**200 W AC servo motor for small machine axes**

**Who and why**
- For builders of packaging machines, small machine tools and robot axes who already use our 220 V servo drive.
- They want a motor that bolts to the common 60 mm servo mount and knows its angle as soon as power comes on.

**Performance**
- 0.64 N m continuous at 3,000 rpm, 1.91 N m peak.
- The drive supplies 1.9 A continuous and 5.7 A peak per phase.
- Absolute position within one turn, 17 bits, no battery. The drive offers 5 V and an RS-485 pair.
- Shaft load: 245 N radial, 10 mm from the shaft's tip, and 68 N axial.
- No holding torque is needed with power off.

**Must fit**
- Flange 60 mm square, pilot 50 h7 and 3 mm high, four M5 screws on a 70 mm circle, fitted from behind.
- Shaft 14 h6, reaching 25 mm from the mounting face, with a 5 x 5 x 16 key and an M4 thread in its end.
- Two flying leads with plugs for our extension cables: 4.14 mm pitch, four ways for power and nine for the encoder.

**Size and mass**
- Body at most 115 mm behind the mounting face and within the 60 mm square.
- Cable exits may stand out on one side, to 48 mm from the shaft axis.
- At most 1.1 kg without leads.

**Environment and safety**
- IP65, plugs excepted.
- Full output in still air at 50 °C, on a 250 x 250 mm aluminium plate.
- Fitters will lift the motor by a lead: each must stand a 50 N pull.
- The metal body must be earthed.

**Business**
- 20,000 a year.
- Factory cost at most €45, leads included.

**Design reasoning**

## Torque inside a 60 mm square

0.64 N m at 314 rad/s is 201 W. The mounting screws shape the body before the torque does. They stand 35 mm from the axis on the diagonals, and an M5 washer needs 5 mm round each, so the body must stay within about 30 mm there. A plain round body would pass, but its wall is then too thin for M3 tie screws. I choose a cross of four lobes, 59.6 mm over all and 38.4 mm across each lobe. The tie screws run inside the lobes and the corners stay open.

That leaves room for a stator 54 mm outside and 30 mm in the bore. With a stack 28 mm long, the mean shear at the bore is 0.64 / (2π x 0.015² x 0.028), or 16 kPa continuous and 48 kPa at peak. That is reasonable for neodymium magnets.

A distributed winding would need some 14 mm of end turns at each end. One coil on each tooth needs 4.8 mm, insulator included. The difference, about 18 mm, would take the finished 100.5 mm body past the 115 mm limit. So I take twelve teeth and ten poles.

The drive's current sets the turns. With about 0.045 N m of drag, I need (0.64 + 0.045) / 1.9 = 0.36 N m per ampere. Four coils of 62 turns in series give 248 turns a phase, and I estimate 0.38 N m per ampere with warm magnets. A lane of 1.6 mm stays free in each slot for the winding needle, and 72 turns would fit beside it, so 62 go in without crowding. Cold, at an estimated 0.41 N m per ampere, the back EMF is 0.41 x 314 / 3 = 43 V a phase, or 74 V between lines. The 220 V supply has ample headroom.

Both cores are stacks of 56 stamped 0.5 mm laminations of M400-50A, bonded by their own varnish. Ten magnets are glued to flats on the rotor core and wrapped in glass tape to 29 mm, which leaves a 0.5 mm air gap. A brass ring at each end gives metal to remove for balancing.

## Getting the heat out

The wire is 0.425 mm, so 1.9 A means 13 A/mm². That is high for a closed motor without a fan, so I pot the whole winding in filled epoxy, which carries heat to the housing. At rated output the current is about 1.8 A and the warm phase about 3.2 ohms: 3 x 1.8² x 3.2 is roughly 31 W of copper loss. I allow another 14 W for iron and friction. In 50 °C air I expect the frame near 100 °C and the winding near 125 °C, still to be tested. Wire, slot liners, wedges and resin are all class F.

The stator is shrunk into aluminium, which grows more than steel. The fit is 0.08 mm tight. At 100 °C it loses about 54 x 11.5e-6 x 80 = 0.05 mm, and 0.03 mm remains for the tolerances of bore and stack.

The housing is the same section all along, so it is a sawn 6063-T6 extrusion, bored from both ends. A die-cast cup would save one joint, but 1° of draft over 46 mm is 0.8 mm a side, most of it to be turned away for the stator's parallel bore. The two end shields do have pockets, bosses and a flange. At 20,000 a year and €45 they are A380 die castings, machined only where something fits.

## Thrust against a 1 mm sensor gap

The bearings' centres are 56 mm apart, and the radial load acts 22.5 mm ahead of the front one. The front bearing carries 245 x 78.5 / 56 = 343 N and the rear one 98 N. I use a 6202 in front and a 6001 behind. With 68 N outward thrust and 40 N preload, the front bearing's equivalent load is about 410 N. Against a rating near 7.6 kN that gives 35,000 h of fatigue life at 3,000 rpm. Bending in the C45 shaft is about 17 MPa at the front bearing, or 50 MPa with a notch factor of 3, against a fatigue limit near 250 MPa. So the 14 h6 end and the bearing bores set its diameters.

Preload alone would be the cheap way to locate the rotor. But 68 N overcomes the 40 N wave washer. The washer is 1.4 mm high and 0.3 mm thick, so the rotor could move up to 1.1 mm, and the encoder's sensor sits 1 mm from its magnet. So the front outer ring is clamped. It stands 0.2 mm proud of its seat, and a steel plate with three screws holds it. Inward thrust reaches the inner ring through its press fit, 0.01 mm tight, which holds about 25 MPa x 450 mm² x 0.1 = 1.1 kN. The rear bearing slides under the washer and takes up thermal growth.

## Knowing the angle cheaply

An optical disc is accurate, but it needs a clean room and close setting, and the cost target has little room for either. I use a magnet across the axis in a hub on the shaft end and an MT6835 angle sensor above it. The sensor tolerates 0.3 mm off centre. The radial play of carrier, board pegs, hub and magnet adds up to 0.05 + 0.04 + 0.01 + 0.025 = 0.125 mm, and tolerances bring it to about 0.2 mm. Each sensor is trimmed against a master encoder on the test stand.

Three of the header's five pins stand over the turning hub. The board is 2.1 mm above it, so the pins are clipped to 0.8 mm, which leaves 1.3 mm. Header and plug are rated to 85 °C, but the shield beside them nears 100 °C, so a hotter-rated connector must replace them.

The cover is moulded in PBT-GF30 V0, because its mouth sees about 100 °C. Its screws clamp steel sleeves, so the plastic cannot creep loose. The cover itself stands 0.2 mm off the shield and is free to grow.

## Water out, leads in

Each shield has an O-ring of 1 mm cord in a 0.8 mm gap, and the cover has 1.5 mm cord in 1.2 mm: 20% squeeze in each case. The shaft seal goes in from the front, so it can be changed with the motor shut. The tie screws and the bearing plate's screws have soft sealing washers. The power outlet's two screws lead inside, as the plate's do, and thread lock alone would have only 2.5 mm of M2 thread to seal. So they have such washers under their heads too.

A lead that leaves straight up needs a bend of some 25 mm radius above the 29.8 mm body, which breaks the 48 mm limit. So each lead leaves along the body through a low moulded outlet. Both outlets point forward, which keeps the space behind the motor free. The encoder outlet sits 5 mm to one side, which helps its lead pass the power outlet. In each outlet a hexagon crimped on the jacket bears on the front wall, and resin fills the space behind it.

The earth core ends under its own screw on bare metal of the rear shield. A spring pin and the clamped, unpainted end faces carry the earth to the housing.

## Building and repairing it

The wound stator is shrunk in first. The power lead is soldered on while its board can still be reached, and then the stator is potted. The rotor goes into the front shield, with its bearing already clamped, and the two go on together, with the rotor guided into the stator. Rear shield, tie screws, earth tag, hub, carrier and board follow from behind. The encoder lead has a loop inside, so the cover can be lifted before it is unplugged.

Seal, encoder board and cover can be replaced. The winding and the power lead cannot, because the stator's resin buries both. A new encoder lead needs a new outlet.

## Check against the brief

- **Continuous and peak torque:** to be tested. I estimate 0.67 N m at 1.9 A and 2.0 N m at 5.7 A, where the iron begins to saturate; both are only about 5% above target.
- **3,000 rpm on 220 V:** to be tested; the back EMF leaves ample room.
- **17-bit absolute position, no battery:** to be tested after trimming.
- **Shaft loads:** met, by the bearing and shaft figures above. Grease life in a hot frame is likely to end before fatigue life, and needs a test.
- **Flange, pilot, shaft, key, thread and plugs:** met: 60 mm, 50 h7 x 3, four M5 on 70 mm; 14 h6 x 25, 5 x 5 x 16, M4; 4 and 9 ways at 4.14 mm. An M5 cap head cannot slide straight past the cover's rim. It goes in from the open side of the corner, and the key then passes the rim.
- **Body length:** met, 100.5 mm of 115.
- **60 mm square:** met at nominal size only; flange and cover rim are 60 mm. Both need minus tolerances, and the rim must shrink to allow for the cover's 0.1 mm of play.
- **Cable exits:** met, 41.8 mm of 48 from the axis at the power outlet.
- **Mass:** met by estimate, about 0.95 kg of 1.1: wound stator 0.3, rotor and bearings 0.3, housing and shields 0.2, the rest 0.15.
- **Full output at 50 °C:** not met until a hotter-rated connector replaces the encoder board's header and plug; then to be tested.
- **IP65, 50 N lead pull and earth continuity:** to be tested.
- **€45:** not costed. The extrusion, castings, stampings and magnetic encoder all serve it, but parts and labour must be priced before release.

Two dangers and one question remain. The hot frame burns skin, so the machine must guard it. There is no brake, so a vertical load falls when power goes off and can crush a hand. Every axis that can drop must have a spring-applied brake on the machine before the motor is released for it. There is no temperature sensor in the winding, so the drive must protect it from the current alone. The buyer has yet to confirm that its overload trip suits this winding; if not, a sensor must be potted in.

design.py (build123d, millimetres) builds the pieces and their assembly, and ends with product, the parts list, where each made piece names the folder of its shop programs. Its other words: bodies: what moves as one, the first standing still; joins: how the copies of a body hold; joints: a tree, each at 0 in the pose drawn; flexible: thin and springy; cables: drawn only; order: each copy with the way it comes from, and how far; show: about six seconds of the product at work; stands: false if it is held, hung or bolted down; mounted: what a wall, door or bench holds; in_place: wound, tied or threaded where it sits; carries: the load of its use; yearly: how many are made in a year; spec: the ratings, loads, sizes and flows of such a product; drives: what moves each axis; tools: tool points with their payload. Part 1 of 2:

FILE: design.py
"""200 W AC servo motor: 60 mm flange, 10 poles, 12 coils, 220 V, 3000 rpm, 0.64 N m, single-turn absolute encoder.

Pieces on the motor's axis are built along their own z, which points to the rear; their y points up."""
import math

from build123d import *


# Stations along the axis, from the mounting face
X_TIP = -25
X_FLANGE = 8
X_HOUSING = 14.5
X_REAR_SHIELD = 60.5
X_COVER = 68
X_END = 100.5
X_POWER_OUTLET = 45.5
X_ENCODER_OUTLET = 85
X_FRONT_BEARING = 2
X_STACK = 22.5
X_BOARD_ROOM = 52  # from here the housing is bored out, 2.5 clear of the live pins
X_REAR_BEARING = 59.5
X_CARRIER = 71
X_HUB = 72
X_SHAFT_END = 77

# Flange: the 60 mm servo interface, pilot 50 h7, four M5 on a 70 circle
FLANGE, FLANGE_R = 60, 4
AXIS_Z = FLANGE / 2
PILOT_D, PILOT_H = 50, 3
MOUNT_PCD, MOUNT_HOLE = 70, 5.5
MOUNT_SEAT_D, MOUNT_SEAT_H = 10.4, 0.1  # spot face for an ISO 7089 M5 washer
FACE_RECESS_D, FACE_RECESS_H, SEAL_BOSS_D = 46.6, 1.5, 31

# Section of the body: four lobes, with hollow corners for the mounting screws
BODY, LOBE, NOTCH_R, EDGE_R, ROOT_R = 59.6, 38.4, 5.5, 1.2, 0.8
CORNER_SCREW = (26, 15.6)
TIE_HOLE, TIE_HEAD_D, TIE_HEAD_H, TIE_TAP, TIE_DRILL = 3.4, 5.8, 4.4, 7, 8.5
BOND_PLACE, BOND_PIN, BOND_HOLE_H = (27.7, 10.8), (2, 8, 0.4), 4.5  # a spring pin (diameter, length, wall) clocks the rear shield and earths the housing
CAST_DRAFT, CORE_DRAFT, STOCK = 1.2, 3, 0.5
LEAD_IN = 0.4
GATE_FLAT = 0.5  # sinks the gate's vestige on a moulded rim that goes into a close bore

# Spigots and their O-rings
SEAT_D, SPIGOT_D, SPIGOT_L, SEAT_L = 55, 54.97, 3.5, 3.8
RING_BORE, RING_CORD, GROOVE_D, GROOVE_W, GROOVE_AT = 53, 1, 53.4, 1.3, 1

# Bearings 6202 and 6001 (bore, outside, width, inner ring's outside), seal and preload washer
FRONT_BEARING, REAR_BEARING = (15, 35, 11, 21.4), (12, 28, 8, 17.1)
REAR_SEAT_D = 28.02
SEAL_OD, SEAL_W, SEAL_LIP_D, SEAL_LIP_T, SEAL_TAPER = 26, 4, 23, 0.8, 1.5
WAVE_OD, WAVE_ID, WAVE_T, WAVE_H = 27.6, 23, 0.3, 1.4  # free it stands 3.4 high; at this height it presses with 40 N
SHIM_OD, SHIM_ID, SHIM_T = 27.9, 20, 0.2
X_SEAL_FLOOR = X_FRONT_BEARING - SEAL_LIP_T
X_PLATE = X_FRONT_BEARING + FRONT_BEARING[2]
X_WAVE = X_REAR_BEARING + REAR_BEARING[2]

# Front shield's inside and the bearing plate
FRONT_ROOM_D, FRONT_POCKET, FRONT_FLOOR, RIB_W = 51, (20.3, 24.3), 2, 5.5
CORNER_CORE_D, CORNER_CORE_H, TIE_CORE_H = 4, 10, 7
PLATE_OD, PLATE_ID, PLATE_T = 50.8, 30, 2.66  # the shield's bore centres it
PLATE_PEG_ANGLE, PLATE_PEG_D, PLATE_PEG_H, PLATE_PEG_HOLE, PLATE_PEG_DRILL = 270, 3, 1.5, 3.1, 2  # a half-sheared peg clocks it
PLATE_SCREW_R, PLATE_SCREW_SEAT, PLATE_HOLE, PLATE_HEAD_D = 20.7, 0.2, 2.9, 4.8
X_BOSS_FACE = X_PLATE - 0.2  # the bearing stands proud of its seat, so the plate always clamps it

# Rear shield's inside
COVER_GAP = 0.2  # the cover stands on its steel sleeves, and is free to grow when warm
REAR_L = X_COVER - COVER_GAP - X_REAR_SHIELD
REAR_POCKET, REAR_FLOOR, SHAFT_HOLE = (17, 24.5), 6, 13
SPIGOT_BORE, SPIGOT_MOUTH, SPIGOT_TAPER = 51.2, 53.2, 1.4  # the spigot's inside keeps 1.5 from the live pins
REGISTER_D, REGISTER_H, CARRIER_SEAT_D = 53.8, 4.7, 48
COVER_RING_BORE, COVER_RING_CORD, COVER_GROOVE_D, COVER_GROOVE_W, COVER_GROOVE_AT = 50, 1.5, 51.6, 2, 1.4
CARRIER_SCREW_R, CARRIER_SCREW_ANGLE, CARRIER_BOSS_AT, CARRIER_TAP, CARRIER_DRILL = 20.7, 15, 0.5, 5, 6.4
EARTH_ANGLE, EARTH_WAY_ANGLE, EARTH_WAY_D = 38, 92, 6  # the earth core comes through with its tag, and is screwed down from the rear
GROMMET_D, GROMMET_L = 6.2, 4.5  # it then shuts that way

# Stator. A tooth's sizes run along its centre line, from the axis
TEETH, STATOR_TURN = 12, 15
LAMINATION_T, LAMINATIONS = 0.5, 56
STACK = LAMINATION_T * LAMINATIONS
STATOR_OD, STATOR_BORE, STATOR_SEAT_D, HOUSING_BORE = 54, 30, 53.92, 52.4  # the shrink fit stays tight when the housing is hot
RELIEF_W, RELIEF_H = 1.1, 0.2
TOOTH_W, TOOTH_ROOT, SLOT_OPENING, SLOT_LIP, SLOT_FLOOR, SLOT_R = 3.8, 16.2, 2.2, 15.7, 23.6, 0.3
PEG_R, PEG_D, PEG_HOLE, PEG_L, PEGS = 25, 1.5, 1.6, 2, 3
INSULATOR_T, INSULATOR_OD, INSULATOR_ID, INSULATOR_EDGE_R = 1.5, 52, 30.4, 0.5
LINER_T, LINER_L = 0.25, STACK + 2 * INSULATOR_T
WEDGE_TOP = 16.6  # the wedge lies on both lips of the liner and shuts the slot
COIL_FROM, COIL_TO, COIL_ENDS = 16.7, SLOT_FLOOR - LINER_T, (1.6, 3.3)
TURNS, WIRE_D, NEEDLE_LANE = 62, 0.425, 1.6  # 72 turns would fit beside the lane of the 1.2 needle
CHEEK, FRONT_POST, REAR_POST = (15.3, COIL_FROM, 4), (COIL_TO, 24.8, 4.8), (COIL_TO, 25.4, 5)  # from, to, height
POST_NOTCH = (2.2, 0.8)  # width, depth: room for the wire round its pin
PIN_R, PIN_D, PIN_L, PIN_SET, PIN_WAIST = 24.35, 1, 4, 2.7, 0.8
STAR_OD, STAR_ID, STAR_T, STAR_NOTCH_R, STAR_HOLE, LEAD_PAD_R = 51.2, 31, 1, 4.2, 1.2, 22.5
LEAD_ANGLES = {"U": 60, "V": 150, "W": 120}
X_STAR = X_STACK + STACK + REAR_POST[2]
POTTING_COVER, POTTING_PLAY, POTTING_BOSS_D = 1.5, 0.3, 34.4  # resin over the front end turns; its gap to the spigots; its room for the rear bearing's boss

# Rotor
POLES, CORE_FLAT, CORE_BORE, NIB_W, NIB_H = 10, 11.5, 16, 0.6, 0.6
STACKING_R, STACKING_HOLE = 9.75, 1.5  # two pins line the laminations up while they are bonded
MAGNET_W, MAGNET_R, MAGNET_L, ROTOR_D = 6.6, 14.3, STACK - 0.5, 29
BALANCE_OD, BALANCE_T = 28, 1.52

# Shaft: 14 h6 with a DIN 6885 A key and an M4 centre thread
SHAFT_D, SHAFT_CHAMFER = 14, 0.8
COLLAR_D, KNURL_D, NECK_D, STUB_D, BEARING_FIT = 19.5, 16.05, 15, 7.98, 0.01
COLLAR_RELIEF_W = 0.5  # narrow, so that the balance ring keeps its seat
KEY_W, KEY_L, X_KEY, KEY_ANGLE = 5, 16, -15, -45
KEYWAY_W, KEYWAY_L, KEYWAY_H = 4.97, 16.2, 3  # P9
TIP_TAP, TIP_DRILL, END_CENTRE_D, STUB_FLAT = 10, 12.5, 3, 3.5
X_JOURNAL = -PILOT_H - SEAL_TAPER
X_COLLAR = X_STACK - BALANCE_T
X_NECK = X_STACK + STACK + BALANCE_T + 0.5
X_STUB = X_WAVE + 0.5

# Encoder: an MT6835 angle sensor on the axis, 1 mm over a diametral magnet; it bears 0.3 off centre, and the fits add up to 0.2
HUB_D, HUB_BORE, HUB_WEB, HUB_VENT, HUB_POCKET_D, HUB_SCREW_AT = 15, 8, 2, 3.4, 10.05, 2.5
ENCODER_MAGNET_D, ENCODER_MAGNET_T = 10, 2.5
SENSOR_GAP, SENSOR_H, BOARD_T = 1, 1.1, 1.6
X_ENCODER_MAGNET = X_SHAFT_END + HUB_WEB
X_ENCODER_BOARD = X_ENCODER_MAGNET + ENCODER_MAGNET_T + SENSOR_GAP + SENSOR_H
CARRIER_OD, CARRIER_T, SHROUD_ID, SHROUD_T = 47.9, 2, 30, 2.2
CARRIER_OPENING = (26, 104)  # the angles between which its base leaves room for the earth tag and core
CARRIER_POST_R, CARRIER_POST_D, CARRIER_POST_ANGLE, CARRIER_PILOT, CARRIER_PILOT_H = 19, 5.4, 115, 1.8, 6
BOARD_PEG_ANGLES, BOARD_PEG_D, BOARD_PEG_H, BOARD_PEG_HOLE = (55, 205), 1.42, 1.4, 1.5
ENCODER_BOARD_D, BOARD_SCREW_HOLE = 46, 2.4
HEADER_AT, HEADER_WAYS, HEADER_PITCH, HEADER_HOLE = (0, -7), 5, 2, 0.75
HEADER = (11.9, 7.6, 4.8, 1.35)  # JST PH side entry: width, length, height, length behind its pins
HEADER_TAIL = 0.8  # its pins stand over the turning hub: they are clipped to this under the board after soldering

# Cover, with a raised rim round its mouth
COVER_LOBE, COVER_NOTCH_R, COVER_EDGE_R, COVER_END_R, COVER_DRAFT = 40, 6, 2.5, 1.2, 0.6
RIM_LOBE, RIM_L, RIM_BLEND = 41.2, 3, 2
COVER_L, COVER_WALL = X_END - X_COVER, 2.4
RECESS_H, RECESS_R = 4.5, 3.3
COVER_BORE, COVER_LEAD_IN = 54, 0.8  # it slides over the shield's O-ring
CORNER_POCKET, RECESS_FLOOR = (28.3, 10.5, 18.4, 28.05), 3  # outer side, both ends and inner radius of the cored corners
COVER_SLEEVE_D, COVER_SLEEVE_ID, COVER_HOLE = 4, 3.2, 3.96
PAD_RIM, PAD_TOP = 0.7, 30
INSERT_D, INSERT_L, INSERT_HOLE_H, INSERT_PAD = 3, 3, 3.8, (4.6, 25.2)

# Cable outlets: length, height, height of the nose, screws and wire hole from the front face
POWER_OUTLET = (13, 10.8, 6, 5.5, 8.5)
ENCODER_OUTLET = (13.5, 9.4, 4.6, 9.7, 7.5)
ENCODER_OUTLET_Y = -5
OUTLET_W, OUTLET_R, OUTLET_SCREW_Y, OUTLET_HEAD_D, MOULD_DRAFT = 19, 0.8, 6.5, 4, 1
NOSE_D, NOSE_L, SLEEVE_COLLAR_L, SLEEVE_RIB = 9, 4, 3.1, 1
OUTLET_WALL, OUTLET_ROOF, OUTLET_ROOM_W, WIRE_HOLE = 1.5, 1.2, 6.5, 5
SPACER_D, SPACER_ID, SPACER_WAIST, SPACER_L = 3, 2.2, 2.7, 7  # moulded in: steel from the screw's head down to the housing or insert, so that no plastic is in the clamp
OUTLET_GASKET_T, OUTLET_GAP = 1.5, 1.2  # the spacers hold the squeeze at 12 to 28%
OUTLET_SEAT = SPACER_L - OUTLET_GAP
NOSE_BORE, SLEEVE_OD, SLEEVE_L, CABLE_HOLE = 6.6, 6.9, 3.7, 5.4
FERRULE_AF, FERRULE_BORE, FERRULE_L, FERRULE_R = 6.2, 4.5, 3, 0.8  # as crimped, 13% into the jacket
RESIN_SHORT = 0.5  # the resin in an outlet stops short of the gasket
BUSH_OD, BUSH_ID, BUSH_L, BUSH_FLANGE_D, BUSH_FLANGE_T = 5.03, 4, 3, 5.8, 0.7
CABLE_D, POWER_CORE_D, SIGNAL_CORE_D = 5.2, 1.3, 0.9

# Plugs at the standard 4.14 pitch
PLUG_PITCH, PLUG_BODY_L, PLUG_SILO_L = 4.14, 12, 9
SHELL_W, SHELL_T, SHELL_L, SHELL_SCREW = 19, 16, 18, (4.8, 8.5)

# Labels: length, width, centre along the axis
LABEL_T = 0.1
NAMEPLATE, WARNING, INSPECTION = (23.5, 30, 26.7), (38.5, 14, 38), (9.5, 12.6)
WARNING_Z = 29

# Screws (thread, length, head, head height, key or recess) and the earth tag
TIE_SCREW, COVER_SCREW, PLATE_SCREW = (3, 55, 5.5, 3, 2.5), (3, 35, 5.6, 2.4, 3), (2.5, 16, 4.5, 2.5, 2)
HUB_SCREW, CARRIER_SCREW, BOARD_SCREW = (3, 4, 3, 0, 1.5), (2.5, 6, 5, 2.1, 2.7), (2.2, 6.5, 4.2, 1.8, 2.2)
EARTH_SCREW, OUTLET_SCREW = (3, 6, 5.6, 2.4, 3), (2, 10, 3.8, 2, 1.5)
SHELL_SCREW_SIZE = (2, 10, 4, 1.6, 2)
TAG_T, TAG_D, TAG_HOLE, TAG_L, TAG_BARREL = 0.5, 5.5, 3.2, 9.5, (2.6, 4)  # the barrel's diameter and length
LOCK_WASHER = (5.6, 3.1, 1)  # DIN 7980, M3
SEALING_T = 0.5

UP = (Align.CENTER, Align.CENTER, Align.MIN)
DOWN = (Align.CENTER, Align.CENTER, Align.MAX)
HALF_PITCH = math.radians(180 / TEETH)


def polar(r, angle):
    return r * math.cos(math.radians(angle)), r * math.sin(math.radians(angle))


def circle_of(r, count, start=0):
    return [polar(r, start + 360 * k / count) for k in range(count)]


def pinwheel(x, y):
    return [(x, y), (-y, x), (-x, -y), (y, -x)]


def lean(height, angle):
    return height * math.tan(math.radians(angle))


TIE_PLACES = pinwheel(*CORNER_SCREW)
COVER_PLACES = pinwheel(-CORNER_SCREW[0], CORNER_SCREW[1])
MOUNT_PLACES = circle_of(MOUNT_PCD / 2, 4, 45)
PLATE_PLACES = circle_of(PLATE_SCREW_R, 3, 90)
CARRIER_PLACES = circle_of(CARRIER_SCREW_R, 3, CARRIER_SCREW_ANGLE)
POST_PLACES = circle_of(CARRIER_POST_R, 3, CARRIER_POST_ANGLE)
BOARD_PEG_PLACES = [polar((SHROUD_ID + SHROUD_T) / 2, angle) for angle in BOARD_PEG_ANGLES]
PLATE_PEG_PLACE = polar(PLATE_SCREW_R, PLATE_PEG_ANGLE)
EARTH_PLACE, EARTH_WAY_PLACE = polar(CARRIER_SCREW_R, EARTH_ANGLE), polar(CARRIER_SCREW_R, EARTH_WAY_ANGLE)
PIN_PLACES = circle_of(PIN_R, TEETH, STATOR_TURN)
HEADER_PINS = [(HEADER_AT[0] + (k - (HEADER_WAYS - 1) / 2) * HEADER_PITCH, HEADER_AT[1]) for k in range(HEADER_WAYS)]


def cross(size, lobe, notch_r, edge_r, z=0):
    """The four-lobed section of the body."""
    with BuildSketch(Plane.XY.offset(z)) as section:
        Rectangle(size, lobe)
        Rectangle(lobe, size)
        fillet([v for v in section.vertices() if max(abs(v.X), abs(v.Y)) < size / 2 - 1], notch_r)
        fillet([v for v in section.vertices() if max(abs(v.X), abs(v.Y)) > size / 2 - 0.01], edge_r)
    return section.sketch


def turned(*points, rounded=0):
    """A half section (radius, z), to be revolved about z; a core's corners between its two ends may be rounded."""
    with BuildSketch(Plane.XZ) as section:
        with BuildLine():
            Polyline(*points, close=True)
        make_face()
        if rounded:
            fillet([v for row in section.vertices().group_by(Axis.Y)[1:-1] for v in row], rounded)
    return section.sketch


def ring(outside, inside, z=0):
    with BuildSketch(Plane.XY.offset(z)) as section:
        Circle(outside / 2)
        Circle(inside / 2, mode=Mode.SUBTRACT)
    return section.sketch


def discs(places, d, z):
    with BuildSketch(Plane.XY.offset(z)) as section:
        with Locations(*places):
            Circle(d / 2)
    return section.sketch


def drafted(section, height, angle):
    """Each face of a section extruded with draft: it narrows by the angle on its way, or widens if that is negative."""
    prisms = []
    for face in section.faces():
        base = Plane(face)
        with BuildPart() as prism:
            extrude(face, amount=height)
            draft([f for f in prism.faces() if abs(f.normal_at().dot(base.z_dir)) < 0.5], base, angle if height > 0 else -angle)
        prisms.append(prism.part)
    return prisms


def tap_drill(d):
    return {2: 1.6, 2.5: 2.05, 3: 2.5, 4: 3.3}[d]


def tapped_hole(d, tap, drill):
    """A blind tapped hole that goes down from z = 0, with the drill's point."""
    core = tap_drill(d) / 2
    with BuildPart() as hole:
        revolve(turned((0, 0), (d / 2, 0), (d / 2, -tap), (core, -tap), (core, -drill), (0, -drill - lean(core, 31))), Axis.Z)
    return hole.part


def drilled_hole(d, depth):
    """A blind hole that goes down from z = 0, with the drill's point."""
    with BuildPart() as hole:
        revolve(turned((0, 0), (d / 2, 0), (d / 2, -depth), (0, -depth - lean(d / 2, 31))), Axis.Z)
    return hole.part


def spigot(root, way):
    """Outline of a shield's spigot with its O-ring groove, from the shoulder at z = root outward."""
    r, groove = SPIGOT_D / 2, GROOVE_D / 2
    steps = [(r, 0), (r, GROOVE_AT), (groove, GROOVE_AT), (groove, GROOVE_AT + GROOVE_W), (r, GROOVE_AT + GROOVE_W),
             (r, SPIGOT_L - LEAD_IN), (r - LEAD_IN, SPIGOT_L)]
    return [(radius, root + way * z) for radius, z in steps]


def cored_pockets(radii, z, floor, rib_angles):
    """Drafted pockets between a bearing boss and the wall, parted by ribs."""
    with BuildPart() as pockets:
        with BuildSketch(Plane.XY.offset(z), mode=Mode.PRIVATE) as section:
            Circle(radii[1])
            Circle(radii[0], mode=Mode.SUBTRACT)
            for angle in rib_angles:
                Rectangle(radii[1] + 1, RIB_W, rotation=angle, align=(Align.MIN, Align.CENTER), mode=Mode.SUBTRACT)
            fillet(section.vertices(), 1.8)
        add(drafted(section.sketch, floor - z, CORE_DRAFT))
        fillet([e for e in pockets.edges() if abs(e.center().Z - floor) < 0.01], ROOT_R)
    return pockets.part


def corner_notch():
    """One hollow corner behind the flange."""
    edge = LOBE / 2 + lean(X_HOUSING - X_FLANGE, CAST_DRAFT)
    with BuildPart() as notch:
        with BuildSketch(Plane.XY.offset(X_FLANGE), mode=Mode.PRIVATE) as section:
            with Locations((edge, edge)):
                RectangleRounded(LOBE / 2, LOBE / 2, NOTCH_R, align=(Align.MIN, Align.MIN))
        add(drafted(section.sketch, X_HOUSING, -CAST_DRAFT))
        fillet(notch.faces().sort_by(Axis.Z)[0].edges(), ROOT_R)
    return notch.part


def front_shield_casting():
    """The front shield as it leaves the die, with stock on every face that fits."""
    back, top, face = X_HOUSING + STOCK, X_HOUSING + SPIGOT_L + STOCK, -PILOT_H - STOCK
    seat, seal = FRONT_BEARING[1] / 2 - STOCK / 2, SEAL_OD / 2 - STOCK / 2
    with BuildPart() as casting:
        with BuildSketch(Plane.XY.offset(-STOCK), mode=Mode.PRIVATE) as section:
            RectangleRounded(FLANGE, FLANGE, FLANGE_R)
        add(drafted(section.sketch, back + STOCK, CAST_DRAFT))
        with PolarLocations(0, 4):
            add(corner_notch(), mode=Mode.SUBTRACT)
        ears = casting.faces().filter_by(Plane.XY).group_by(Axis.Z)[1]
        fillet([e for ear in ears for e in ear.edges().filter_by(GeomType.CIRCLE).sort_by_distance((0, 0, 0))[-1:]], EDGE_R)
        pilot, collar = PILOT_D / 2 + STOCK, SPIGOT_D / 2 + STOCK
        revolve(turned((0, face), (pilot - 0.2, face), (pilot, -2 * STOCK), (pilot + STOCK, -STOCK), (collar + 0.2, back), (collar, back + STOCK),
                       (collar - 0.2, top), (0, top)), Axis.Z)
        # recess inside the pilot, round the seal boss
        floor, outer, inner = FACE_RECESS_H - PILOT_H, FACE_RECESS_D / 2, SEAL_BOSS_D / 2
        with BuildSketch(Plane.XZ) as recess:
            Polygon((inner - 0.3, face), (outer + 0.2, face), (outer, floor), (inner, floor), align=None)
            fillet(recess.vertices().group_by(Axis.Y)[-1], 0.6)
        revolve(axis=Axis.Z, mode=Mode.SUBTRACT)
        # cored bores
        room, lip = FRONT_ROOM_D / 2 - STOCK, SEAL_LIP_D / 2 - STOCK
        revolve(turned((0, face), (seal, face), (seal - 0.25, X_SEAL_FLOOR - STOCK), (lip - 0.1, X_SEAL_FLOOR - STOCK),
                       (lip, X_FRONT_BEARING + STOCK), (seat - 0.55, X_FRONT_BEARING + STOCK), (seat, X_BOSS_FACE + STOCK),
                       (room, X_BOSS_FACE + STOCK), (room + 0.25, top), (0, top), rounded=0.5), Axis.Z, mode=Mode.SUBTRACT)
        add(cored_pockets(FRONT_POCKET, X_BOSS_FACE + STOCK, FRONT_FLOOR, (90, 210, 330, PLATE_PEG_ANGLE)), mode=Mode.SUBTRACT)
        add(drafted(discs(COVER_PLACES, CORNER_CORE_D, back), -CORNER_CORE_H, CORE_DRAFT), mode=Mode.SUBTRACT)
        add(drafted(discs(TIE_PLACES, tap_drill(TIE_SCREW[0]), back), -TIE_CORE_H, 1.5), mode=Mode.SUBTRACT)
        add(drafted(discs(MOUNT_PLACES, MOUNT_HOLE - STOCK, X_FLANGE), -X_FLANGE - STOCK, CORE_DRAFT), mode=Mode.SUBTRACT)
    return casting.part


def front_shield_bore():
    """Outline of the bearing seat, from the rear inward."""
    room, seat, lip = FRONT_ROOM_D / 2, FRONT_BEARING[1] / 2, SEAL_LIP_D / 2
    return [(room, X_HOUSING + SPIGOT_L), (room, X_BOSS_FACE), (seat + LEAD_IN, X_BOSS_FACE), (seat, X_BOSS_FACE - LEAD_IN), (seat, X_FRONT_BEARING),
            (lip, X_FRONT_BEARING), (lip, X_SEAL_FLOOR)]


def seal_seat():
    """Outline of the seal's seat: it opens to the front, so the seal is changed with the motor shut."""
    r = SEAL_OD / 2
    return [(r + 0.25, -PILOT_H), (r, 0.7 - PILOT_H), (r, X_SEAL_FLOOR)]


def front_shield_pilot():
    return [(PILOT_D / 2 - LEAD_IN, -PILOT_H), (PILOT_D / 2, LEAD_IN - PILOT_H), (PILOT_D / 2, 0)]


def make_front_shield():
    with BuildPart() as shield:
        add(front_shield_casting())
        revolve(turned((FLANGE, 0), (FLANGE, X_HOUSING), *spigot(X_HOUSING, 1), *front_shield_bore(), *seal_seat()[::-1], *front_shield_pilot()),
                Axis.Z, mode=Mode.INTERSECT)
        extrude(discs(MOUNT_PLACES, MOUNT_HOLE, 0), amount=X_HOUSING, mode=Mode.SUBTRACT)
        extrude(discs(MOUNT_PLACES, MOUNT_SEAT_D, X_FLANGE - MOUNT_SEAT_H), amount=X_HOUSING, mode=Mode.SUBTRACT)
        with Locations((*PLATE_PEG_PLACE, X_BOSS_FACE)):
            add(drilled_hole(PLATE_PEG_HOLE, PLATE_PEG_DRILL), mode=Mode.SUBTRACT)
        with Locations(*[(x, y, X_HOUSING) for x, y in TIE_PLACES]):
            add(tapped_hole(TIE_SCREW[0], TIE_TAP, TIE_DRILL), mode=Mode.SUBTRACT)
        extrude(discs(PLATE_PLACES, PLATE_HOLE, 0), amount=X_PLATE, mode=Mode.SUBTRACT)
        extrude(discs(PLATE_PLACES, PLATE_HEAD_D, -PILOT_H), amount=PILOT_H + PLATE_SCREW_SEAT, mode=Mode.SUBTRACT)
    return shield.part


HOUSING_L = X_REAR_SHIELD - X_HOUSING
SHOULDER = X_STACK + STACK - X_HOUSING
POWER_SCREW_AT, POWER_HOLE_AT = (X_POWER_OUTLET + v - X_HOUSING for v in POWER_OUTLET[3:5])
REAR_BORE_L = X_REAR_SHIELD - X_BOARD_ROOM


def housing_section():
    """The extruded profile: the cross, its bore and eight screw channels."""
    with BuildSketch() as section:
        add(cross(BODY, LOBE, NOTCH_R, EDGE_R))
        Circle(HOUSING_BORE / 2, mode=Mode.SUBTRACT)
        with Locations(*TIE_PLACES, *COVER_PLACES):
            Circle(TIE_HOLE / 2, mode=Mode.SUBTRACT)
    return section.sketch


def housing_seat(end, way, depth=SEAT_L):
    """Outline of the seat for a shield, with the lead-in for its O-ring."""
    return [(SEAT_D / 2 + 0.3, end), (SEAT_D / 2, end + way * 0.8), (SEAT_D / 2, end + way * depth)]


def stator_seat():
    r = STATOR_SEAT_D / 2
    return [(r + 0.2, SEAT_L), (r, SEAT_L + 0.6), (r, SHOULDER)]


def make_housing():
    with BuildPart() as housing:
        extrude(housing_section(), amount=HOUSING_L)
        revolve(turned((0, 0), *housing_seat(0, 1), *stator_seat(), (0, SHOULDER)), Axis.Z, mode=Mode.SUBTRACT)
        revolve(turned((0, HOUSING_L), *housing_seat(HOUSING_L, -1, REAR_BORE_L), (0, HOUSING_L - REAR_BORE_L)), Axis.Z, mode=Mode.SUBTRACT)
        extrude(discs([(0, 0)], STATOR_SEAT_D + 2 * RELIEF_H, SHOULDER), amount=-RELIEF_W, mode=Mode.SUBTRACT)
        with BuildSketch(Plane.XZ.offset(-BODY / 2)):
            with Locations((0, POWER_HOLE_AT)):
                Circle(WIRE_HOLE / 2)
            with Locations((-OUTLET_SCREW_Y, POWER_SCREW_AT), (OUTLET_SCREW_Y, POWER_SCREW_AT)):
                Circle(OUTLET_SCREW[0] / 2)
        extrude(amount=BODY / 4, mode=Mode.SUBTRACT)
        with Locations((*BOND_PLACE, HOUSING_L)):
            add(drilled_hole(BOND_PIN[0], BOND_HOLE_H), mode=Mode.SUBTRACT)
    return housing.part


REAR_BOSS_AT = X_REAR_BEARING - X_REAR_SHIELD
REAR_SEAT_FLOOR = X_WAVE + WAVE_H + SHIM_T - X_REAR_SHIELD
CARRIER_AT = X_CARRIER - X_REAR_SHIELD
REGISTER_TOP = REAR_L + REGISTER_H


def rear_shield_casting():
    """The rear shield as it leaves the die, with stock on every face that fits."""
    parting, nose, top = REAR_L + STOCK, -SPIGOT_L - STOCK, REGISTER_TOP + STOCK
    collar, register, seat = SPIGOT_D / 2 + STOCK, REGISTER_D / 2 + STOCK, REAR_SEAT_D / 2 - STOCK / 2
    grown = 2 * lean(parting, CAST_DRAFT)
    boss, wall = REAR_POCKET
    with BuildPart() as casting:
        add(drafted(cross(BODY + grown, LOBE + grown, NOTCH_R, EDGE_R, parting), -parting - STOCK, CAST_DRAFT))
        revolve(turned((0, nose), (collar - 0.2, nose), (collar, -2 * STOCK), (collar + STOCK, -STOCK), (register + STOCK, parting),
                       (register, parting + STOCK), (register - 0.2, top), (0, top)), Axis.Z)
        # cored room, bearing seat and shaft hole, and the seat of the encoder carrier
        hole, carrier = SHAFT_HOLE / 2 - STOCK, CARRIER_SEAT_D / 2 - STOCK
        with BuildSketch(Plane.XZ) as core:
            Polygon((0, nose), (SPIGOT_MOUTH / 2 + 0.3, nose), (SPIGOT_BORE / 2, SPIGOT_TAPER - SPIGOT_L), (SPIGOT_BORE / 2 - 0.15, CARRIER_BOSS_AT),
                    (boss - 0.2, CARRIER_BOSS_AT), (boss - 0.4, REAR_BOSS_AT - STOCK),
                    (seat, REAR_BOSS_AT - STOCK), (seat - 0.5, REAR_SEAT_FLOOR - STOCK), (hole, REAR_SEAT_FLOOR - STOCK),
                    (hole - 0.2, CARRIER_AT + STOCK), (carrier - 0.1, CARRIER_AT + STOCK), (carrier, top), (0, top), align=None)
            fillet(core.vertices().filter_by_position(Axis.Y, REAR_FLOOR, REAR_SEAT_FLOOR), 0.6)
        revolve(axis=Axis.Z, mode=Mode.SUBTRACT)
        ribs = [CARRIER_SCREW_ANGLE + 120 * k for k in range(3)]
        add(cored_pockets(REAR_POCKET, CARRIER_BOSS_AT, REAR_FLOOR, ribs), mode=Mode.SUBTRACT)
    return casting.part


def rear_shield_bore():
    """Outline of the bearing seat and the shaft hole, from the front inward."""
    seat = REAR_SEAT_D / 2
    return [(seat + LEAD_IN, REAR_BOSS_AT), (seat, REAR_BOSS_AT + LEAD_IN), (seat, REAR_SEAT_FLOOR), (SHAFT_HOLE / 2, REAR_SEAT_FLOOR), (SHAFT_HOLE / 2, CARRIER_AT)]


def carrier_seat():
    r = CARRIER_SEAT_D / 2
    return [(r, CARRIER_AT), (r, REGISTER_TOP - 0.3), (r + 0.3, REGISTER_TOP)]


def cover_register():
    """Outline of the register for the cover, with its O-ring groove."""
    r, floor, side = REGISTER_D / 2, COVER_GROOVE_D / 2, REAR_L + COVER_GROOVE_AT
    return [(r - LEAD_IN, REGISTER_TOP), (r, REGISTER_TOP - LEAD_IN), (r, side + COVER_GROOVE_W), (floor, side + COVER_GROOVE_W), (floor, side), (r, side), (r, REAR_L)]


def make_rear_shield():
    between = sum(REAR_POCKET) / 2
    with BuildPart() as shield:
        add(rear_shield_casting())
        revolve(turned((FLANGE, REAR_L), (FLANGE, 0), *spigot(0, -1), (between, -SPIGOT_L), (between, REAR_BOSS_AT),
                       *rear_shield_bore(), *carrier_seat(), *cover_register()), Axis.Z, mode=Mode.INTERSECT)
        extrude(discs(TIE_PLACES, TIE_HOLE, 0), amount=REAR_L, mode=Mode.SUBTRACT)
        extrude(discs(TIE_PLACES, TIE_HEAD_D, REAR_L), amount=-TIE_HEAD_H, mode=Mode.SUBTRACT)
        extrude(discs(COVER_PLACES, COVER_SCREW[0], 0), amount=REAR_L, mode=Mode.SUBTRACT)
        with Locations(*[(x, y, CARRIER_AT) for x, y in CARRIER_PLACES]):
            add(tapped_hole(CARRIER_SCREW[0], CARRIER_TAP, CARRIER_DRILL), mode=Mode.SUBTRACT)
        for place, d in ((EARTH_PLACE, EARTH_SCREW[0]), (EARTH_WAY_PLACE, EARTH_WAY_D)):
            extrude(discs([place], d, CARRIER_BOSS_AT), amount=REGISTER_TOP, mode=Mode.SUBTRACT)
        with Locations(Location((*BOND_PLACE, 0), (180, 0, 0))):
            add(drilled_hole(BOND_PIN[0], BOND_HOLE_H), mode=Mode.SUBTRACT)
    return shield.part


def make_bearing_plate():
    with BuildPart() as plate:
        extrude(ring(PLATE_OD, PLATE_ID), amount=PLATE_T)
        extrude(discs(PLATE_PLACES, PLATE_SCREW[0], 0), amount=PLATE_T, mode=Mode.SUBTRACT)
        extrude(discs([PLATE_PEG_PLACE], PLATE_PEG_D, 0), amount=-PLATE_PEG_H)
        extrude(discs([PLATE_PEG_PLACE], PLATE_PEG_D, PLATE_T), amount=-PLATE_PEG_H, mode=Mode.SUBTRACT)
    return plate.part


def tooth_flank(along):
    """A point on a tooth's flank, seen from the slot beside it, which lies along x."""
    c, s = math.cos(HALF_PITCH), math.sin(HALF_PITCH)
    return along * c + TOOTH_W / 2 * s, along * s - TOOTH_W / 2 * c


def slot_outline():
    """Corners (x, y, radius) of a winding slot that lies along x; its floor is square to both teeth."""
    half = [(STATOR_BORE / 2 - 1, SLOT_OPENING / 2, 0), (SLOT_LIP, SLOT_OPENING / 2, 0), (*tooth_flank(TOOTH_ROOT), SLOT_R), (*tooth_flank(SLOT_FLOOR), SLOT_R)]
    return [(x, -y, r) for x, y, r in half] + [(SLOT_FLOOR / math.cos(HALF_PITCH), 0, 2)] + half[::-1]


def slot(opening=True):
    corners = slot_outline() if opening else slot_outline()[1:-1]
    with BuildSketch() as section:
        Polygon(*[p[:2] for p in corners], align=None)
        for x, y, r in corners:
            if r:
                fillet(section.vertices().sort_by_distance((x, y, 0))[0], r)
    return section.sketch


def slots():
    with BuildSketch() as section:
        with PolarLocations(0, TEETH, 180 / TEETH):
            add(slot())
    return section.sketch


def make_stator_lamination():
    with BuildPart() as lamination:
        extrude(ring(STATOR_OD, STATOR_BORE), amount=LAMINATION_T)
        extrude(slots(), amount=LAMINATION_T, mode=Mode.SUBTRACT)
        extrude(discs(circle_of(PEG_R, 2 * PEGS), PEG_HOLE, 0), amount=LAMINATION_T, mode=Mode.SUBTRACT)
    return lamination.part


def on_each_tooth(start, end, z=0):
    with BuildSketch(Plane.XY.offset(z)) as section:
        with PolarLocations((start + end) / 2, TEETH):
            Rectangle(end - start, TOOTH_W)
    return section.sketch


def insulator(post):
    """Covers the stack's end face; a cheek and a post on each tooth keep its coil in place, and the edges under the wire are round."""
    with BuildPart() as edges:
        with BuildSketch(Plane.YZ.offset(COIL_FROM)):
            with Locations((0, INSULATOR_T)):
                Rectangle(TOOTH_W + 0.2, 2 * INSULATOR_EDGE_R)
            RectangleRounded(TOOTH_W, 2 * INSULATOR_T, INSULATOR_EDGE_R, mode=Mode.SUBTRACT)
        extrude(amount=COIL_TO - COIL_FROM - SLOT_R)
    with BuildPart() as disc:
        extrude(ring(INSULATOR_OD, INSULATOR_ID), amount=INSULATOR_T)
        extrude(slots(), amount=INSULATOR_T, mode=Mode.SUBTRACT)
        with PolarLocations(0, TEETH):
            add(edges.part, mode=Mode.SUBTRACT)
        for start, end, height in (CHEEK, post):
            add(drafted(on_each_tooth(start, end), height, MOULD_DRAFT))
        add(drafted(discs(circle_of(PEG_R, PEGS), PEG_D, 0), -PEG_L, CORE_DRAFT))
    return disc.part


def make_front_insulator():
    return insulator(FRONT_POST)


def pin_insulator():
    """The rear insulator's outer form: its taller posts carry the connection board."""
    with BuildPart() as disc:
        add(insulator(REAR_POST))
        with BuildSketch(Plane.XY.offset(REAR_POST[2])):
            with PolarLocations(PIN_R, TEETH):
                Rectangle(TOOTH_W, POST_NOTCH[0])
        extrude(amount=-POST_NOTCH[1], mode=Mode.SUBTRACT)
        with Locations((-INSULATOR_OD / 2, 0)):
            Box(2 * GATE_FLAT, INSULATOR_OD, INSULATOR_T, align=UP, mode=Mode.SUBTRACT)
    return disc.part


def terminal_pins():
    return [Pos(*p, REAR_POST[2] - PIN_SET) * make_terminal_pin() for p in circle_of(PIN_R, TEETH)]


def make_rear_insulator():
    pins = terminal_pins()
    with BuildPart() as disc:
        add(pin_insulator())
        add(pins, mode=Mode.SUBTRACT)
    return disc.part


def lined_slot():
    """The room inside a slot's liner."""
    with BuildSketch() as section:
        add(slot(opening=False))
        offset(amount=-LINER_T, kind=Kind.INTERSECTION)
    return section.sketch


def make_slot_liner():
    """It lines the floor, both flanks and the backs of both tooth tips, and runs on through both insulators."""
    with BuildPart() as liner:
        with BuildSketch():
            add(slot(opening=False))
            add(lined_slot(), mode=Mode.SUBTRACT)
            Rectangle(2 * WEDGE_TOP, SLOT_OPENING, mode=Mode.SUBTRACT)
        extrude(amount=LINER_L)
    return liner.part


def make_slot_wedge():
    with BuildPart() as wedge:
        with BuildSketch():
            add(lined_slot())
            Rectangle(2 * WEDGE_TOP, STATOR_BORE, mode=Mode.INTERSECT)
        extrude(amount=LINER_L)
    return wedge.part


def coil_body():
    """The room of one coil round a tooth that lies along x; it leaves half of the needle's lane free in each slot."""
    with BuildPart() as body:
        for radial, overhang in zip((COIL_FROM, COIL_TO), COIL_ENDS):
            with BuildSketch(Plane.YZ.offset(radial)):
                RectangleRounded(2 * radial * math.tan(HALF_PITCH) - NEEDLE_LANE / math.cos(HALF_PITCH), LINER_L + 2 * overhang, overhang)
        loft()
    return body.part


def make_coil():
    """The turns are drawn as one solid; the first layer bends the liner's ends over the insulators' round edges, and is drawn square there"""
    with BuildPart() as coil:
        add(coil_body())
        with BuildSketch(Plane.YZ):
            Rectangle(TOOTH_W + 2 * LINER_T, LINER_L)
        extrude(amount=SLOT_FLOOR, mode=Mode.SUBTRACT)
    return coil.part


def make_stator_potting():
    """Resin cast under vacuum round a mandrel, in the housing: it fills the slots and buries end turns, pins, board and cores.
    Its z is the station along the axis. The resin between the turns is drawn with the coils"""
    bore, front, rear = STATOR_BORE / 2, X_STACK - INSULATOR_T, X_STACK + STACK + INSULATOR_T
    face, step = front - COIL_ENDS[1] - POTTING_COVER, X_HOUSING + SEAT_L
    nose, boss = X_REAR_SHIELD - SPIGOT_L - POTTING_PLAY, X_REAR_BEARING - 0.5
    front_r, rear_r = FRONT_ROOM_D / 2 - POTTING_PLAY, SPIGOT_BORE / 2 - POTTING_PLAY
    with BuildPart() as wound_tooth:
        add(coil_body())
        for post, way in ((FRONT_POST, -1), (REAR_POST, 1)):
            for start, end, height in (CHEEK, post):
                with BuildSketch():
                    with Locations(((start + end) / 2, 0)):
                        Rectangle(end - start, TOOTH_W)
                extrude(amount=way * (STACK / 2 + height))
    with BuildPart() as resin:
        revolve(turned((bore, face), (front_r - 0.1, face), (front_r, step), (STATOR_SEAT_D / 2, step + 0.6), (STATOR_SEAT_D / 2, front), (bore, front)), Axis.Z)
        revolve(turned((bore, rear), (SEAT_D / 2, rear), (SEAT_D / 2, nose), (SPIGOT_MOUTH / 2 - 0.1, nose), (rear_r, nose + SPIGOT_TAPER + 0.2),
                       (rear_r - 0.1, X_REAR_SHIELD), (POTTING_BOSS_D / 2 + 0.1, X_REAR_SHIELD), (POTTING_BOSS_D / 2, boss), (bore, boss)), Axis.Z)
        with BuildSketch(mode=Mode.PRIVATE) as filling:
            add(lined_slot())
            Rectangle(2 * WEDGE_TOP, STATOR_BORE, mode=Mode.SUBTRACT)
            with Locations((bore, 0)):
                Rectangle(SLOT_LIP + LINER_T - bore, SLOT_OPENING, align=(Align.MIN, Align.CENTER))
        with BuildSketch(Plane.XY.offset(front)):
            with PolarLocations(0, TEETH, STATOR_TURN + 180 / TEETH):
                add(filling.sketch)
        extrude(amount=LINER_L)
        with Locations((0, 0, X_STACK + STACK / 2)):
            with PolarLocations(0, TEETH, STATOR_TURN):
                add(wound_tooth.part, mode=Mode.SUBTRACT)
        extrude(connection_board_outline(X_STAR), amount=STAR_T, mode=Mode.SUBTRACT)
        extrude(discs(PIN_PLACES, PIN_D, X_STAR), amount=PIN_L - PIN_SET, mode=Mode.SUBTRACT)
        with BuildSketch(Plane.XZ.offset(-BODY / 2)):
            with Locations((0, X_POWER_OUTLET + POWER_OUTLET[4])):
                Circle(BUSH_OD / 2)
        extrude(amount=BUSH_L, mode=Mode.SUBTRACT)
    return resin.part


def make_terminal_pin():
    with BuildPart() as pin:
        Cylinder(PIN_D / 2, PIN_L, align=UP)
        chamfer(pin.edges().filter_by(GeomType.CIRCLE), 0.2)
        extrude(ring(2 * PIN_D, PIN_WAIST, 0.6), amount=0.6, mode=Mode.SUBTRACT)  # keys it in the moulding
    return pin.part


def connection_board_outline(z=0):
    """A ring, notched at the top for the power cores."""
    with BuildSketch(Plane.XY.offset(z)) as section:
        Circle(STAR_OD / 2)
        Circle(STAR_ID / 2, mode=Mode.SUBTRACT)
        with Locations((0, STAR_OD / 2)):
            Circle(STAR_NOTCH_R, mode=Mode.SUBTRACT)
    return section.sketch


def make_connection_board():
    with BuildPart() as board:
        extrude(connection_board_outline(), amount=STAR_T)
        extrude(discs(PIN_PLACES + [polar(LEAD_PAD_R, a) for a in LEAD_ANGLES.values()], STAR_HOLE, 0), amount=STAR_T, mode=Mode.SUBTRACT)
    return board.part


FRONT_JOURNAL_D, REAR_JOURNAL_D = FRONT_BEARING[0] + BEARING_FIT, REAR_BEARING[0] + BEARING_FIT
# Lands of the shaft: diameter, from, to
SHAFT_LANDS = [(SHAFT_D, X_TIP, X_JOURNAL), (FRONT_JOURNAL_D, X_JOURNAL, X_PLATE), (COLLAR_D, X_PLATE, X_COLLAR), (KNURL_D, X_COLLAR, X_NECK),
               (NECK_D, X_NECK, X_REAR_BEARING), (REAR_JOURNAL_D, X_REAR_BEARING, X_STUB), (STUB_D, X_STUB, X_SHAFT_END)]
# Reliefs at its shoulders: diameter of the land, from, width
SHAFT_RELIEFS = [(SHAFT_D, X_JOURNAL - RELIEF_W, RELIEF_W), (FRONT_JOURNAL_D, X_PLATE - RELIEF_W, RELIEF_W), (KNURL_D, X_COLLAR, COLLAR_RELIEF_W),
                 (REAR_JOURNAL_D, X_REAR_BEARING, RELIEF_W), (STUB_D, X_STUB, RELIEF_W)]


def shaft_outline(lands=SHAFT_LANDS):
    """Outline of the shaft from tip to end; each land starts with a lead-in on the side away from the collar."""
    points = []
    for d, start, end in lands:
        r = d / 2
        if start == X_TIP:
            points += [(r - SHAFT_CHAMFER, start), (r, start + SHAFT_CHAMFER), (r, end)]
        elif start < X_PLATE:  # a taper leads the seal's lip on
            points += [(r, start + SEAL_TAPER), (r, end)]
        elif start == X_PLATE:
            points += [(r, start), (r, end)]
        else:
            points += [(r, start), (r, end - LEAD_IN), (r - LEAD_IN / 2, end)]
    return points


def make_shaft():
    with BuildPart() as shaft:
        revolve(turned((0, X_TIP), *shaft_outline(), (0, X_SHAFT_END)), Axis.Z)
        for d, start, width in SHAFT_RELIEFS:
            extrude(ring(d + 1, d - 2 * RELIEF_H, start), amount=width, mode=Mode.SUBTRACT)
        with Locations(Location((0, 0, X_TIP), (180, 0, 0))):
            add(tapped_hole(4, TIP_TAP, TIP_DRILL), mode=Mode.SUBTRACT)
        for end, way, mouth in ((X_TIP, 1, 2 + LEAD_IN), (X_SHAFT_END, -1, END_CENTRE_D / 2)):  # 60 degree centres
            revolve(turned((0, end), (mouth, end), (0, end + way * lean(mouth, 60))), Axis.Z, mode=Mode.SUBTRACT)
        with BuildSketch(Plane.YZ.offset(SHAFT_D / 2)):
            with Locations((0, X_KEY)):
                SlotOverall(KEYWAY_L, KEYWAY_W, rotation=90)
        extrude(amount=-KEYWAY_H, mode=Mode.SUBTRACT)
        with Locations((STUB_FLAT, 0, X_HUB)):  # flat for the encoder hub's set screw
            Box(STUB_D, STUB_D, X_SHAFT_END - X_HUB, align=(Align.MIN, Align.CENTER, Align.MIN), mode=Mode.SUBTRACT)
    return shaft.part


def make_key():
    with BuildPart() as key:
        with BuildSketch():
            SlotOverall(KEY_L, KEY_W)
        extrude(amount=KEY_W)
        chamfer(key.faces().sort_by(Axis.Z)[0].edges() + key.faces().sort_by(Axis.Z)[-1].edges(), 0.3)
    return key.part


def rotor_outline():
    """A flat for each magnet, with a locating nib between two flats."""
    pitch = math.pi / POLES
    foot = (CORE_FLAT - NIB_W / 2 * math.sin(pitch)) / math.cos(pitch)
    nib = [(foot, -NIB_W / 2), (foot + NIB_H, -NIB_W / 2), (foot + NIB_H, NIB_W / 2), (foot, NIB_W / 2)]
    turns = [(2 * k + 1) * pitch for k in range(POLES)]
    return [(x * math.cos(a) - y * math.sin(a), x * math.sin(a) + y * math.cos(a)) for a in turns for x, y in nib]


def make_rotor_lamination():
    with BuildPart() as lamination:
        with BuildSketch():
            Polygon(*rotor_outline(), align=None)
            Circle(CORE_BORE / 2, mode=Mode.SUBTRACT)
            with PolarLocations(STACKING_R, 2):
                Circle(STACKING_HOLE / 2, mode=Mode.SUBTRACT)
        extrude(amount=LAMINATION_T)
    return lamination.part


def make_balance_ring():
    with BuildPart() as balance:
        extrude(ring(BALANCE_OD, CORE_BORE), amount=BALANCE_T)
    return balance.part


def make_magnet():
    with BuildPart() as magnet:
        with BuildSketch():
            Circle(MAGNET_R)
            with Locations((CORE_FLAT, 0)):
                Rectangle(MAGNET_R, MAGNET_W, align=(Align.MIN, Align.CENTER), mode=Mode.INTERSECT)
        extrude(amount=MAGNET_L)
    return magnet.part


def make_magnet_wrap():
    with BuildPart() as wrap:
        extrude(ring(ROTOR_D, 2 * MAGNET_R), amount=MAGNET_L)
    return wrap.part


def bearing_ring(size, outer):
    """One ring of a sealed bearing; the seals and the balls, which run in the inner one's groove, are drawn as part of the outer one"""
    bore, outside, width, shoulder = size
    ball = 0.3 * (outside - bore)
    with BuildPart() as race:
        extrude(ring(outside, shoulder + 0.5) if outer else ring(shoulder, bore), amount=width)
        chamfer(race.edges().filter_by(GeomType.CIRCLE), 0.3)
        with Locations((0, 0, width / 2)):
            Torus((bore + outside) / 4, ball / 2 + (0 if outer else 0.02), mode=Mode.ADD if outer else Mode.SUBTRACT)
    return race.part


def make_front_bearing_inner():
    return bearing_ring(FRONT_BEARING, outer=False)


def make_front_bearing_outer():
    return bearing_ring(FRONT_BEARING, outer=True)


def make_rear_bearing_inner():
    return bearing_ring(REAR_BEARING, outer=False)


def make_rear_bearing_outer():
    return bearing_ring(REAR_BEARING, outer=True)


def make_shaft_seal():
    """The air side lies on z = 0; the lips are drawn as they sit on the shaft."""
    r, h, w = FRONT_BEARING[0] / 2, (SEAL_OD - FRONT_BEARING[0]) / 2, SEAL_W
    case = [(0.93, 0), (1, 0.1), (1, 0.9), (0.93, 1), (0.76, 1), (0.72, 0.95), (0.72, 0.28)]
    lips = [(0.3, 0.28), (0.25, 0.42), (0.3, 0.56), (0.4, 0.6), (0.4, 0.88), (0.3, 0.95), (0.23, 0.95), (0, 0.72), (0.18, 0.3), (0, 0.1), (0, 0.04), (0.22, 0)]
    with BuildPart() as seal:
        revolve(turned(*[(r + a * h, b * w) for a, b in case], *[(r + a * w, b * w) for a, b in lips]), Axis.Z)
    return seal.part

def make_wave_washer():
    wave = (WAVE_H - WAVE_T) / 2
    rims = [Edge.make_spline([(*polar(d / 2, a), wave + wave * math.cos(math.radians(3 * a))) for a in range(0, 360, 10)], periodic=True) for d in (WAVE_ID, WAVE_OD)]
    with BuildPart() as washer:
        extrude(Face.make_surface_from_curves(*rims), amount=WAVE_T, dir=(0, 0, 1))
    return washer.part


def make_shim():
    with BuildPart() as shim:
        extrude(ring(SHIM_OD, SHIM_ID), amount=SHIM_T)
    return shim.part


def make_o_ring():
    with BuildPart() as o_ring:
        Torus((GROOVE_D + RING_CORD) / 2, RING_CORD / 2)  # stretched into its groove
    return o_ring.part


def make_cover_ring():
    with BuildPart() as o_ring:
        Torus((COVER_GROOVE_D + COVER_RING_CORD) / 2, COVER_RING_CORD / 2)  # stretched into its groove
    return o_ring.part


def make_bonding_pin():
    """Drawn as it sits in its holes, about its middle; free it is 2.3 across."""
    d, length, wall = BOND_PIN
    with BuildPart() as pin:
        Cylinder(d / 2, length)
        chamfer(pin.edges().filter_by(GeomType.CIRCLE), wall / 2)
        Cylinder(d / 2 - wall, length, mode=Mode.SUBTRACT)
        Box(d, 0.24, length, align=(Align.MIN, Align.CENTER, Align.CENTER), mode=Mode.SUBTRACT)
    return pin.part


HUB_BORE_L, HUB_SEAT = X_SHAFT_END - X_HUB, X_ENCODER_MAGNET - X_HUB
HUB_L = HUB_SEAT + ENCODER_MAGNET_T


def hub_outline():
    r = HUB_D / 2
    return [(r - LEAD_IN, 0), (r, LEAD_IN), (r, HUB_L - LEAD_IN), (r - LEAD_IN, HUB_L)]


def hub_bore():
    return [(HUB_BORE / 2 + 0.3, 0), (HUB_BORE / 2, 0.3), (HUB_BORE / 2, HUB_BORE_L), (HUB_VENT / 2, HUB_BORE_L)]


def hub_pocket():
    return [(HUB_POCKET_D / 2 + 0.3, HUB_L), (HUB_POCKET_D / 2, HUB_L - 0.3), (HUB_POCKET_D / 2, HUB_SEAT), (HUB_VENT / 2, HUB_SEAT)]


def make_encoder_hub():
    with BuildPart() as hub:
        revolve(turned(*hub_outline(), *hub_pocket(), *hub_bore()[::-1]), Axis.Z)
        with BuildSketch(Plane.YZ):
            with Locations((0, HUB_SCREW_AT)):
                Circle(HUB_SCREW[0] / 2)
        extrude(amount=HUB_D, mode=Mode.SUBTRACT)
    return hub.part


def make_encoder_magnet():
    with BuildPart() as magnet:
        Cylinder(ENCODER_MAGNET_D / 2, ENCODER_MAGNET_T, align=UP)
        chamfer(magnet.edges().filter_by(GeomType.CIRCLE), 0.2)
    return magnet.part


CARRIER_H = X_ENCODER_BOARD - X_CARRIER
POST_CORE_D, POST_CORE_H = 3, CARRIER_H - CARRIER_PILOT_H - CARRIER_T


def make_encoder_carrier():
    """Its base is centred in the rear shield; two pegs on its shroud centre the board."""
    inner, slope = SHROUD_ID / 2, lean(CARRIER_H, MOULD_DRAFT)
    foot = inner + SHROUD_T + 0.5
    with BuildPart() as carrier:
        revolve(turned((inner, 0), (CARRIER_OD / 2 - 0.3, 0), (CARRIER_OD / 2, 0.3), (CARRIER_OD / 2, CARRIER_T), (foot, CARRIER_T),
                       (inner + SHROUD_T, CARRIER_T + 0.5), (inner + SHROUD_T - slope, CARRIER_H), (inner + slope, CARRIER_H)), Axis.Z)
        with BuildSketch():
            Polygon((0, 0), *[polar(CARRIER_OD, angle) for angle in CARRIER_OPENING], align=None)
            Circle(foot, mode=Mode.SUBTRACT)
        extrude(amount=CARRIER_T, mode=Mode.SUBTRACT)
        add(drafted(discs(POST_PLACES, CARRIER_POST_D, CARRIER_T), CARRIER_H - CARRIER_T, MOULD_DRAFT))
        with BuildSketch(Plane.XY.offset(CARRIER_T), mode=Mode.PRIVATE) as section:
            with PolarLocations(inner + SHROUD_T, 3, CARRIER_POST_ANGLE):
                Rectangle(SHROUD_T, 4.4)
        add(drafted(section.sketch, CARRIER_H - CARRIER_T, MOULD_DRAFT))
        extrude(discs(BOARD_PEG_PLACES, BOARD_PEG_D, CARRIER_H), amount=BOARD_PEG_H)
        chamfer(carrier.edges().group_by(Axis.Z)[-1], 0.3)
        add(drafted(discs(POST_PLACES, CARRIER_PILOT + 0.05, CARRIER_H), -CARRIER_PILOT_H, 0.5), mode=Mode.SUBTRACT)
        add(drafted(discs(POST_PLACES, POST_CORE_D, 0), POST_CORE_H, MOULD_DRAFT), mode=Mode.SUBTRACT)
        extrude(discs(CARRIER_PLACES, PLATE_HOLE, 0), amount=CARRIER_T, mode=Mode.SUBTRACT)
        with Locations((CARRIER_OD / 2, 0)):
            Box(2 * GATE_FLAT, CARRIER_OD, CARRIER_T, align=UP, mode=Mode.SUBTRACT)
    return carrier.part


def make_encoder_board():
    with BuildPart() as board:
        Cylinder(ENCODER_BOARD_D / 2, BOARD_T, align=UP)
        for places, d in ((POST_PLACES, BOARD_SCREW_HOLE), (BOARD_PEG_PLACES, BOARD_PEG_HOLE), (HEADER_PINS, HEADER_HOLE)):
            extrude(discs(places, d, 0), amount=BOARD_T, mode=Mode.SUBTRACT)
    return board.part


def make_encoder_header():
    """Its pins stand on the x axis, its mouth faces +y."""
    width, length, height, behind = HEADER
    with BuildPart() as header:
        with Locations((0, -behind, 0)):
            Box(width, length, height, align=(Align.CENTER, Align.MIN, Align.MIN))
        with Locations((0, 1.4, height / 2)):
            Box(width - 1, length, height - 1.2, align=(Align.CENTER, Align.MIN, Align.CENTER), mode=Mode.SUBTRACT)
        with Locations((0, 1.4, height)):  # keyway
            Box(3.2, length, 2, align=(Align.CENTER, Align.MIN, Align.CENTER), mode=Mode.SUBTRACT)
        with GridLocations(HEADER_PITCH, 0, HEADER_WAYS, 1):
            Cylinder(0.3, BOARD_T + HEADER_TAIL, align=DOWN)
    return header.part


BOARD_PLUG_L = 6.8


def make_board_plug():
    width, _, height, _ = HEADER
    with BuildPart() as plug:
        Box(width - 0.98, BOARD_PLUG_L, height - 1.2, align=(Align.CENTER, Align.MIN, Align.CENTER))
        with Locations((0, 0, height / 2 - 0.6)):  # key
            Box(3, BOARD_PLUG_L, 0.6, align=(Align.CENTER, Align.MIN, Align.MIN))
        with Locations((0, BOARD_PLUG_L, 0)):
            with GridLocations(HEADER_PITCH, 0, HEADER_WAYS, 1):
                Box(1.4, 4, 1.6, mode=Mode.SUBTRACT)
    return plug.part


PAD_AT = X_ENCODER_OUTLET - X_COVER
INSERT_PLACES = [(ENCODER_OUTLET_Y + side * OUTLET_SCREW_Y, PAD_AT + ENCODER_OUTLET[3]) for side in (-1, 1)]
COVER_WIRE_HOLE = (ENCODER_OUTLET_Y, PAD_AT + ENCODER_OUTLET[4])


def corner_blocks(radius, z):
    """Round each cover screw a rounded corner that runs out through the sides of its lobe."""
    x, y = COVER_PLACES[0]
    with BuildSketch() as block:
        with Locations((x + radius, y - radius)):
            RectangleRounded(3 * radius + 4, 3 * radius + 4, radius, align=(Align.MAX, Align.MIN))
    with BuildSketch(Plane.XY.offset(z)) as section:
        with PolarLocations(0, 4):
            add(block.sketch)
    return section.sketch


def cover_body():
    with BuildPart() as body:
        add(drafted(cross(BODY, COVER_LOBE, COVER_NOTCH_R, COVER_EDGE_R), COVER_L, COVER_DRAFT))
        fillet(body.faces().sort_by(Axis.Z)[-1].edges(), COVER_END_R)
        with BuildPart() as rim:
            add(drafted(cross(FLANGE, RIM_LOBE, COVER_NOTCH_R - 0.5, COVER_EDGE_R), RIM_L, COVER_DRAFT))
            add(drafted(Sketch([rim.faces().sort_by(Axis.Z)[-1]]), RIM_BLEND, 20))
    return body.part


def insert_pad(place):
    """Backing for an insert, from the cover's closed end."""
    with BuildSketch(Plane.XY.offset(place[1] - INSERT_PAD[0] / 2)) as section:
        with Locations((place[0], INSERT_PAD[1])):
            Rectangle(INSERT_PAD[0], 4, align=(Align.CENTER, Align.MIN))
    return drafted(section.sketch, COVER_L / 4, -MOULD_DRAFT)


def corner_pockets():
    """A cored pocket in each corner of the cover's four lobes, outside its round bore; those with a screw end under its seat."""
    side, start, end, inner = CORNER_POCKET
    with BuildSketch() as pocket:
        with Locations((0, start)):
            Rectangle(side, end - start, align=Align.MIN)
        Circle(inner, mode=Mode.SUBTRACT)
        fillet(pocket.vertices(), 0.9)
    with BuildPart() as pockets:
        with PolarLocations(0, 4):
            add(drafted(pocket.sketch, COVER_L - COVER_WALL, 0.5))
            add(drafted(pocket.sketch.mirror(Plane.XZ), COVER_L - RECESS_H - RECESS_FLOOR, 0.5))
        add(insert_pad(INSERT_PLACES[0]), mode=Mode.SUBTRACT)
    return pockets.part
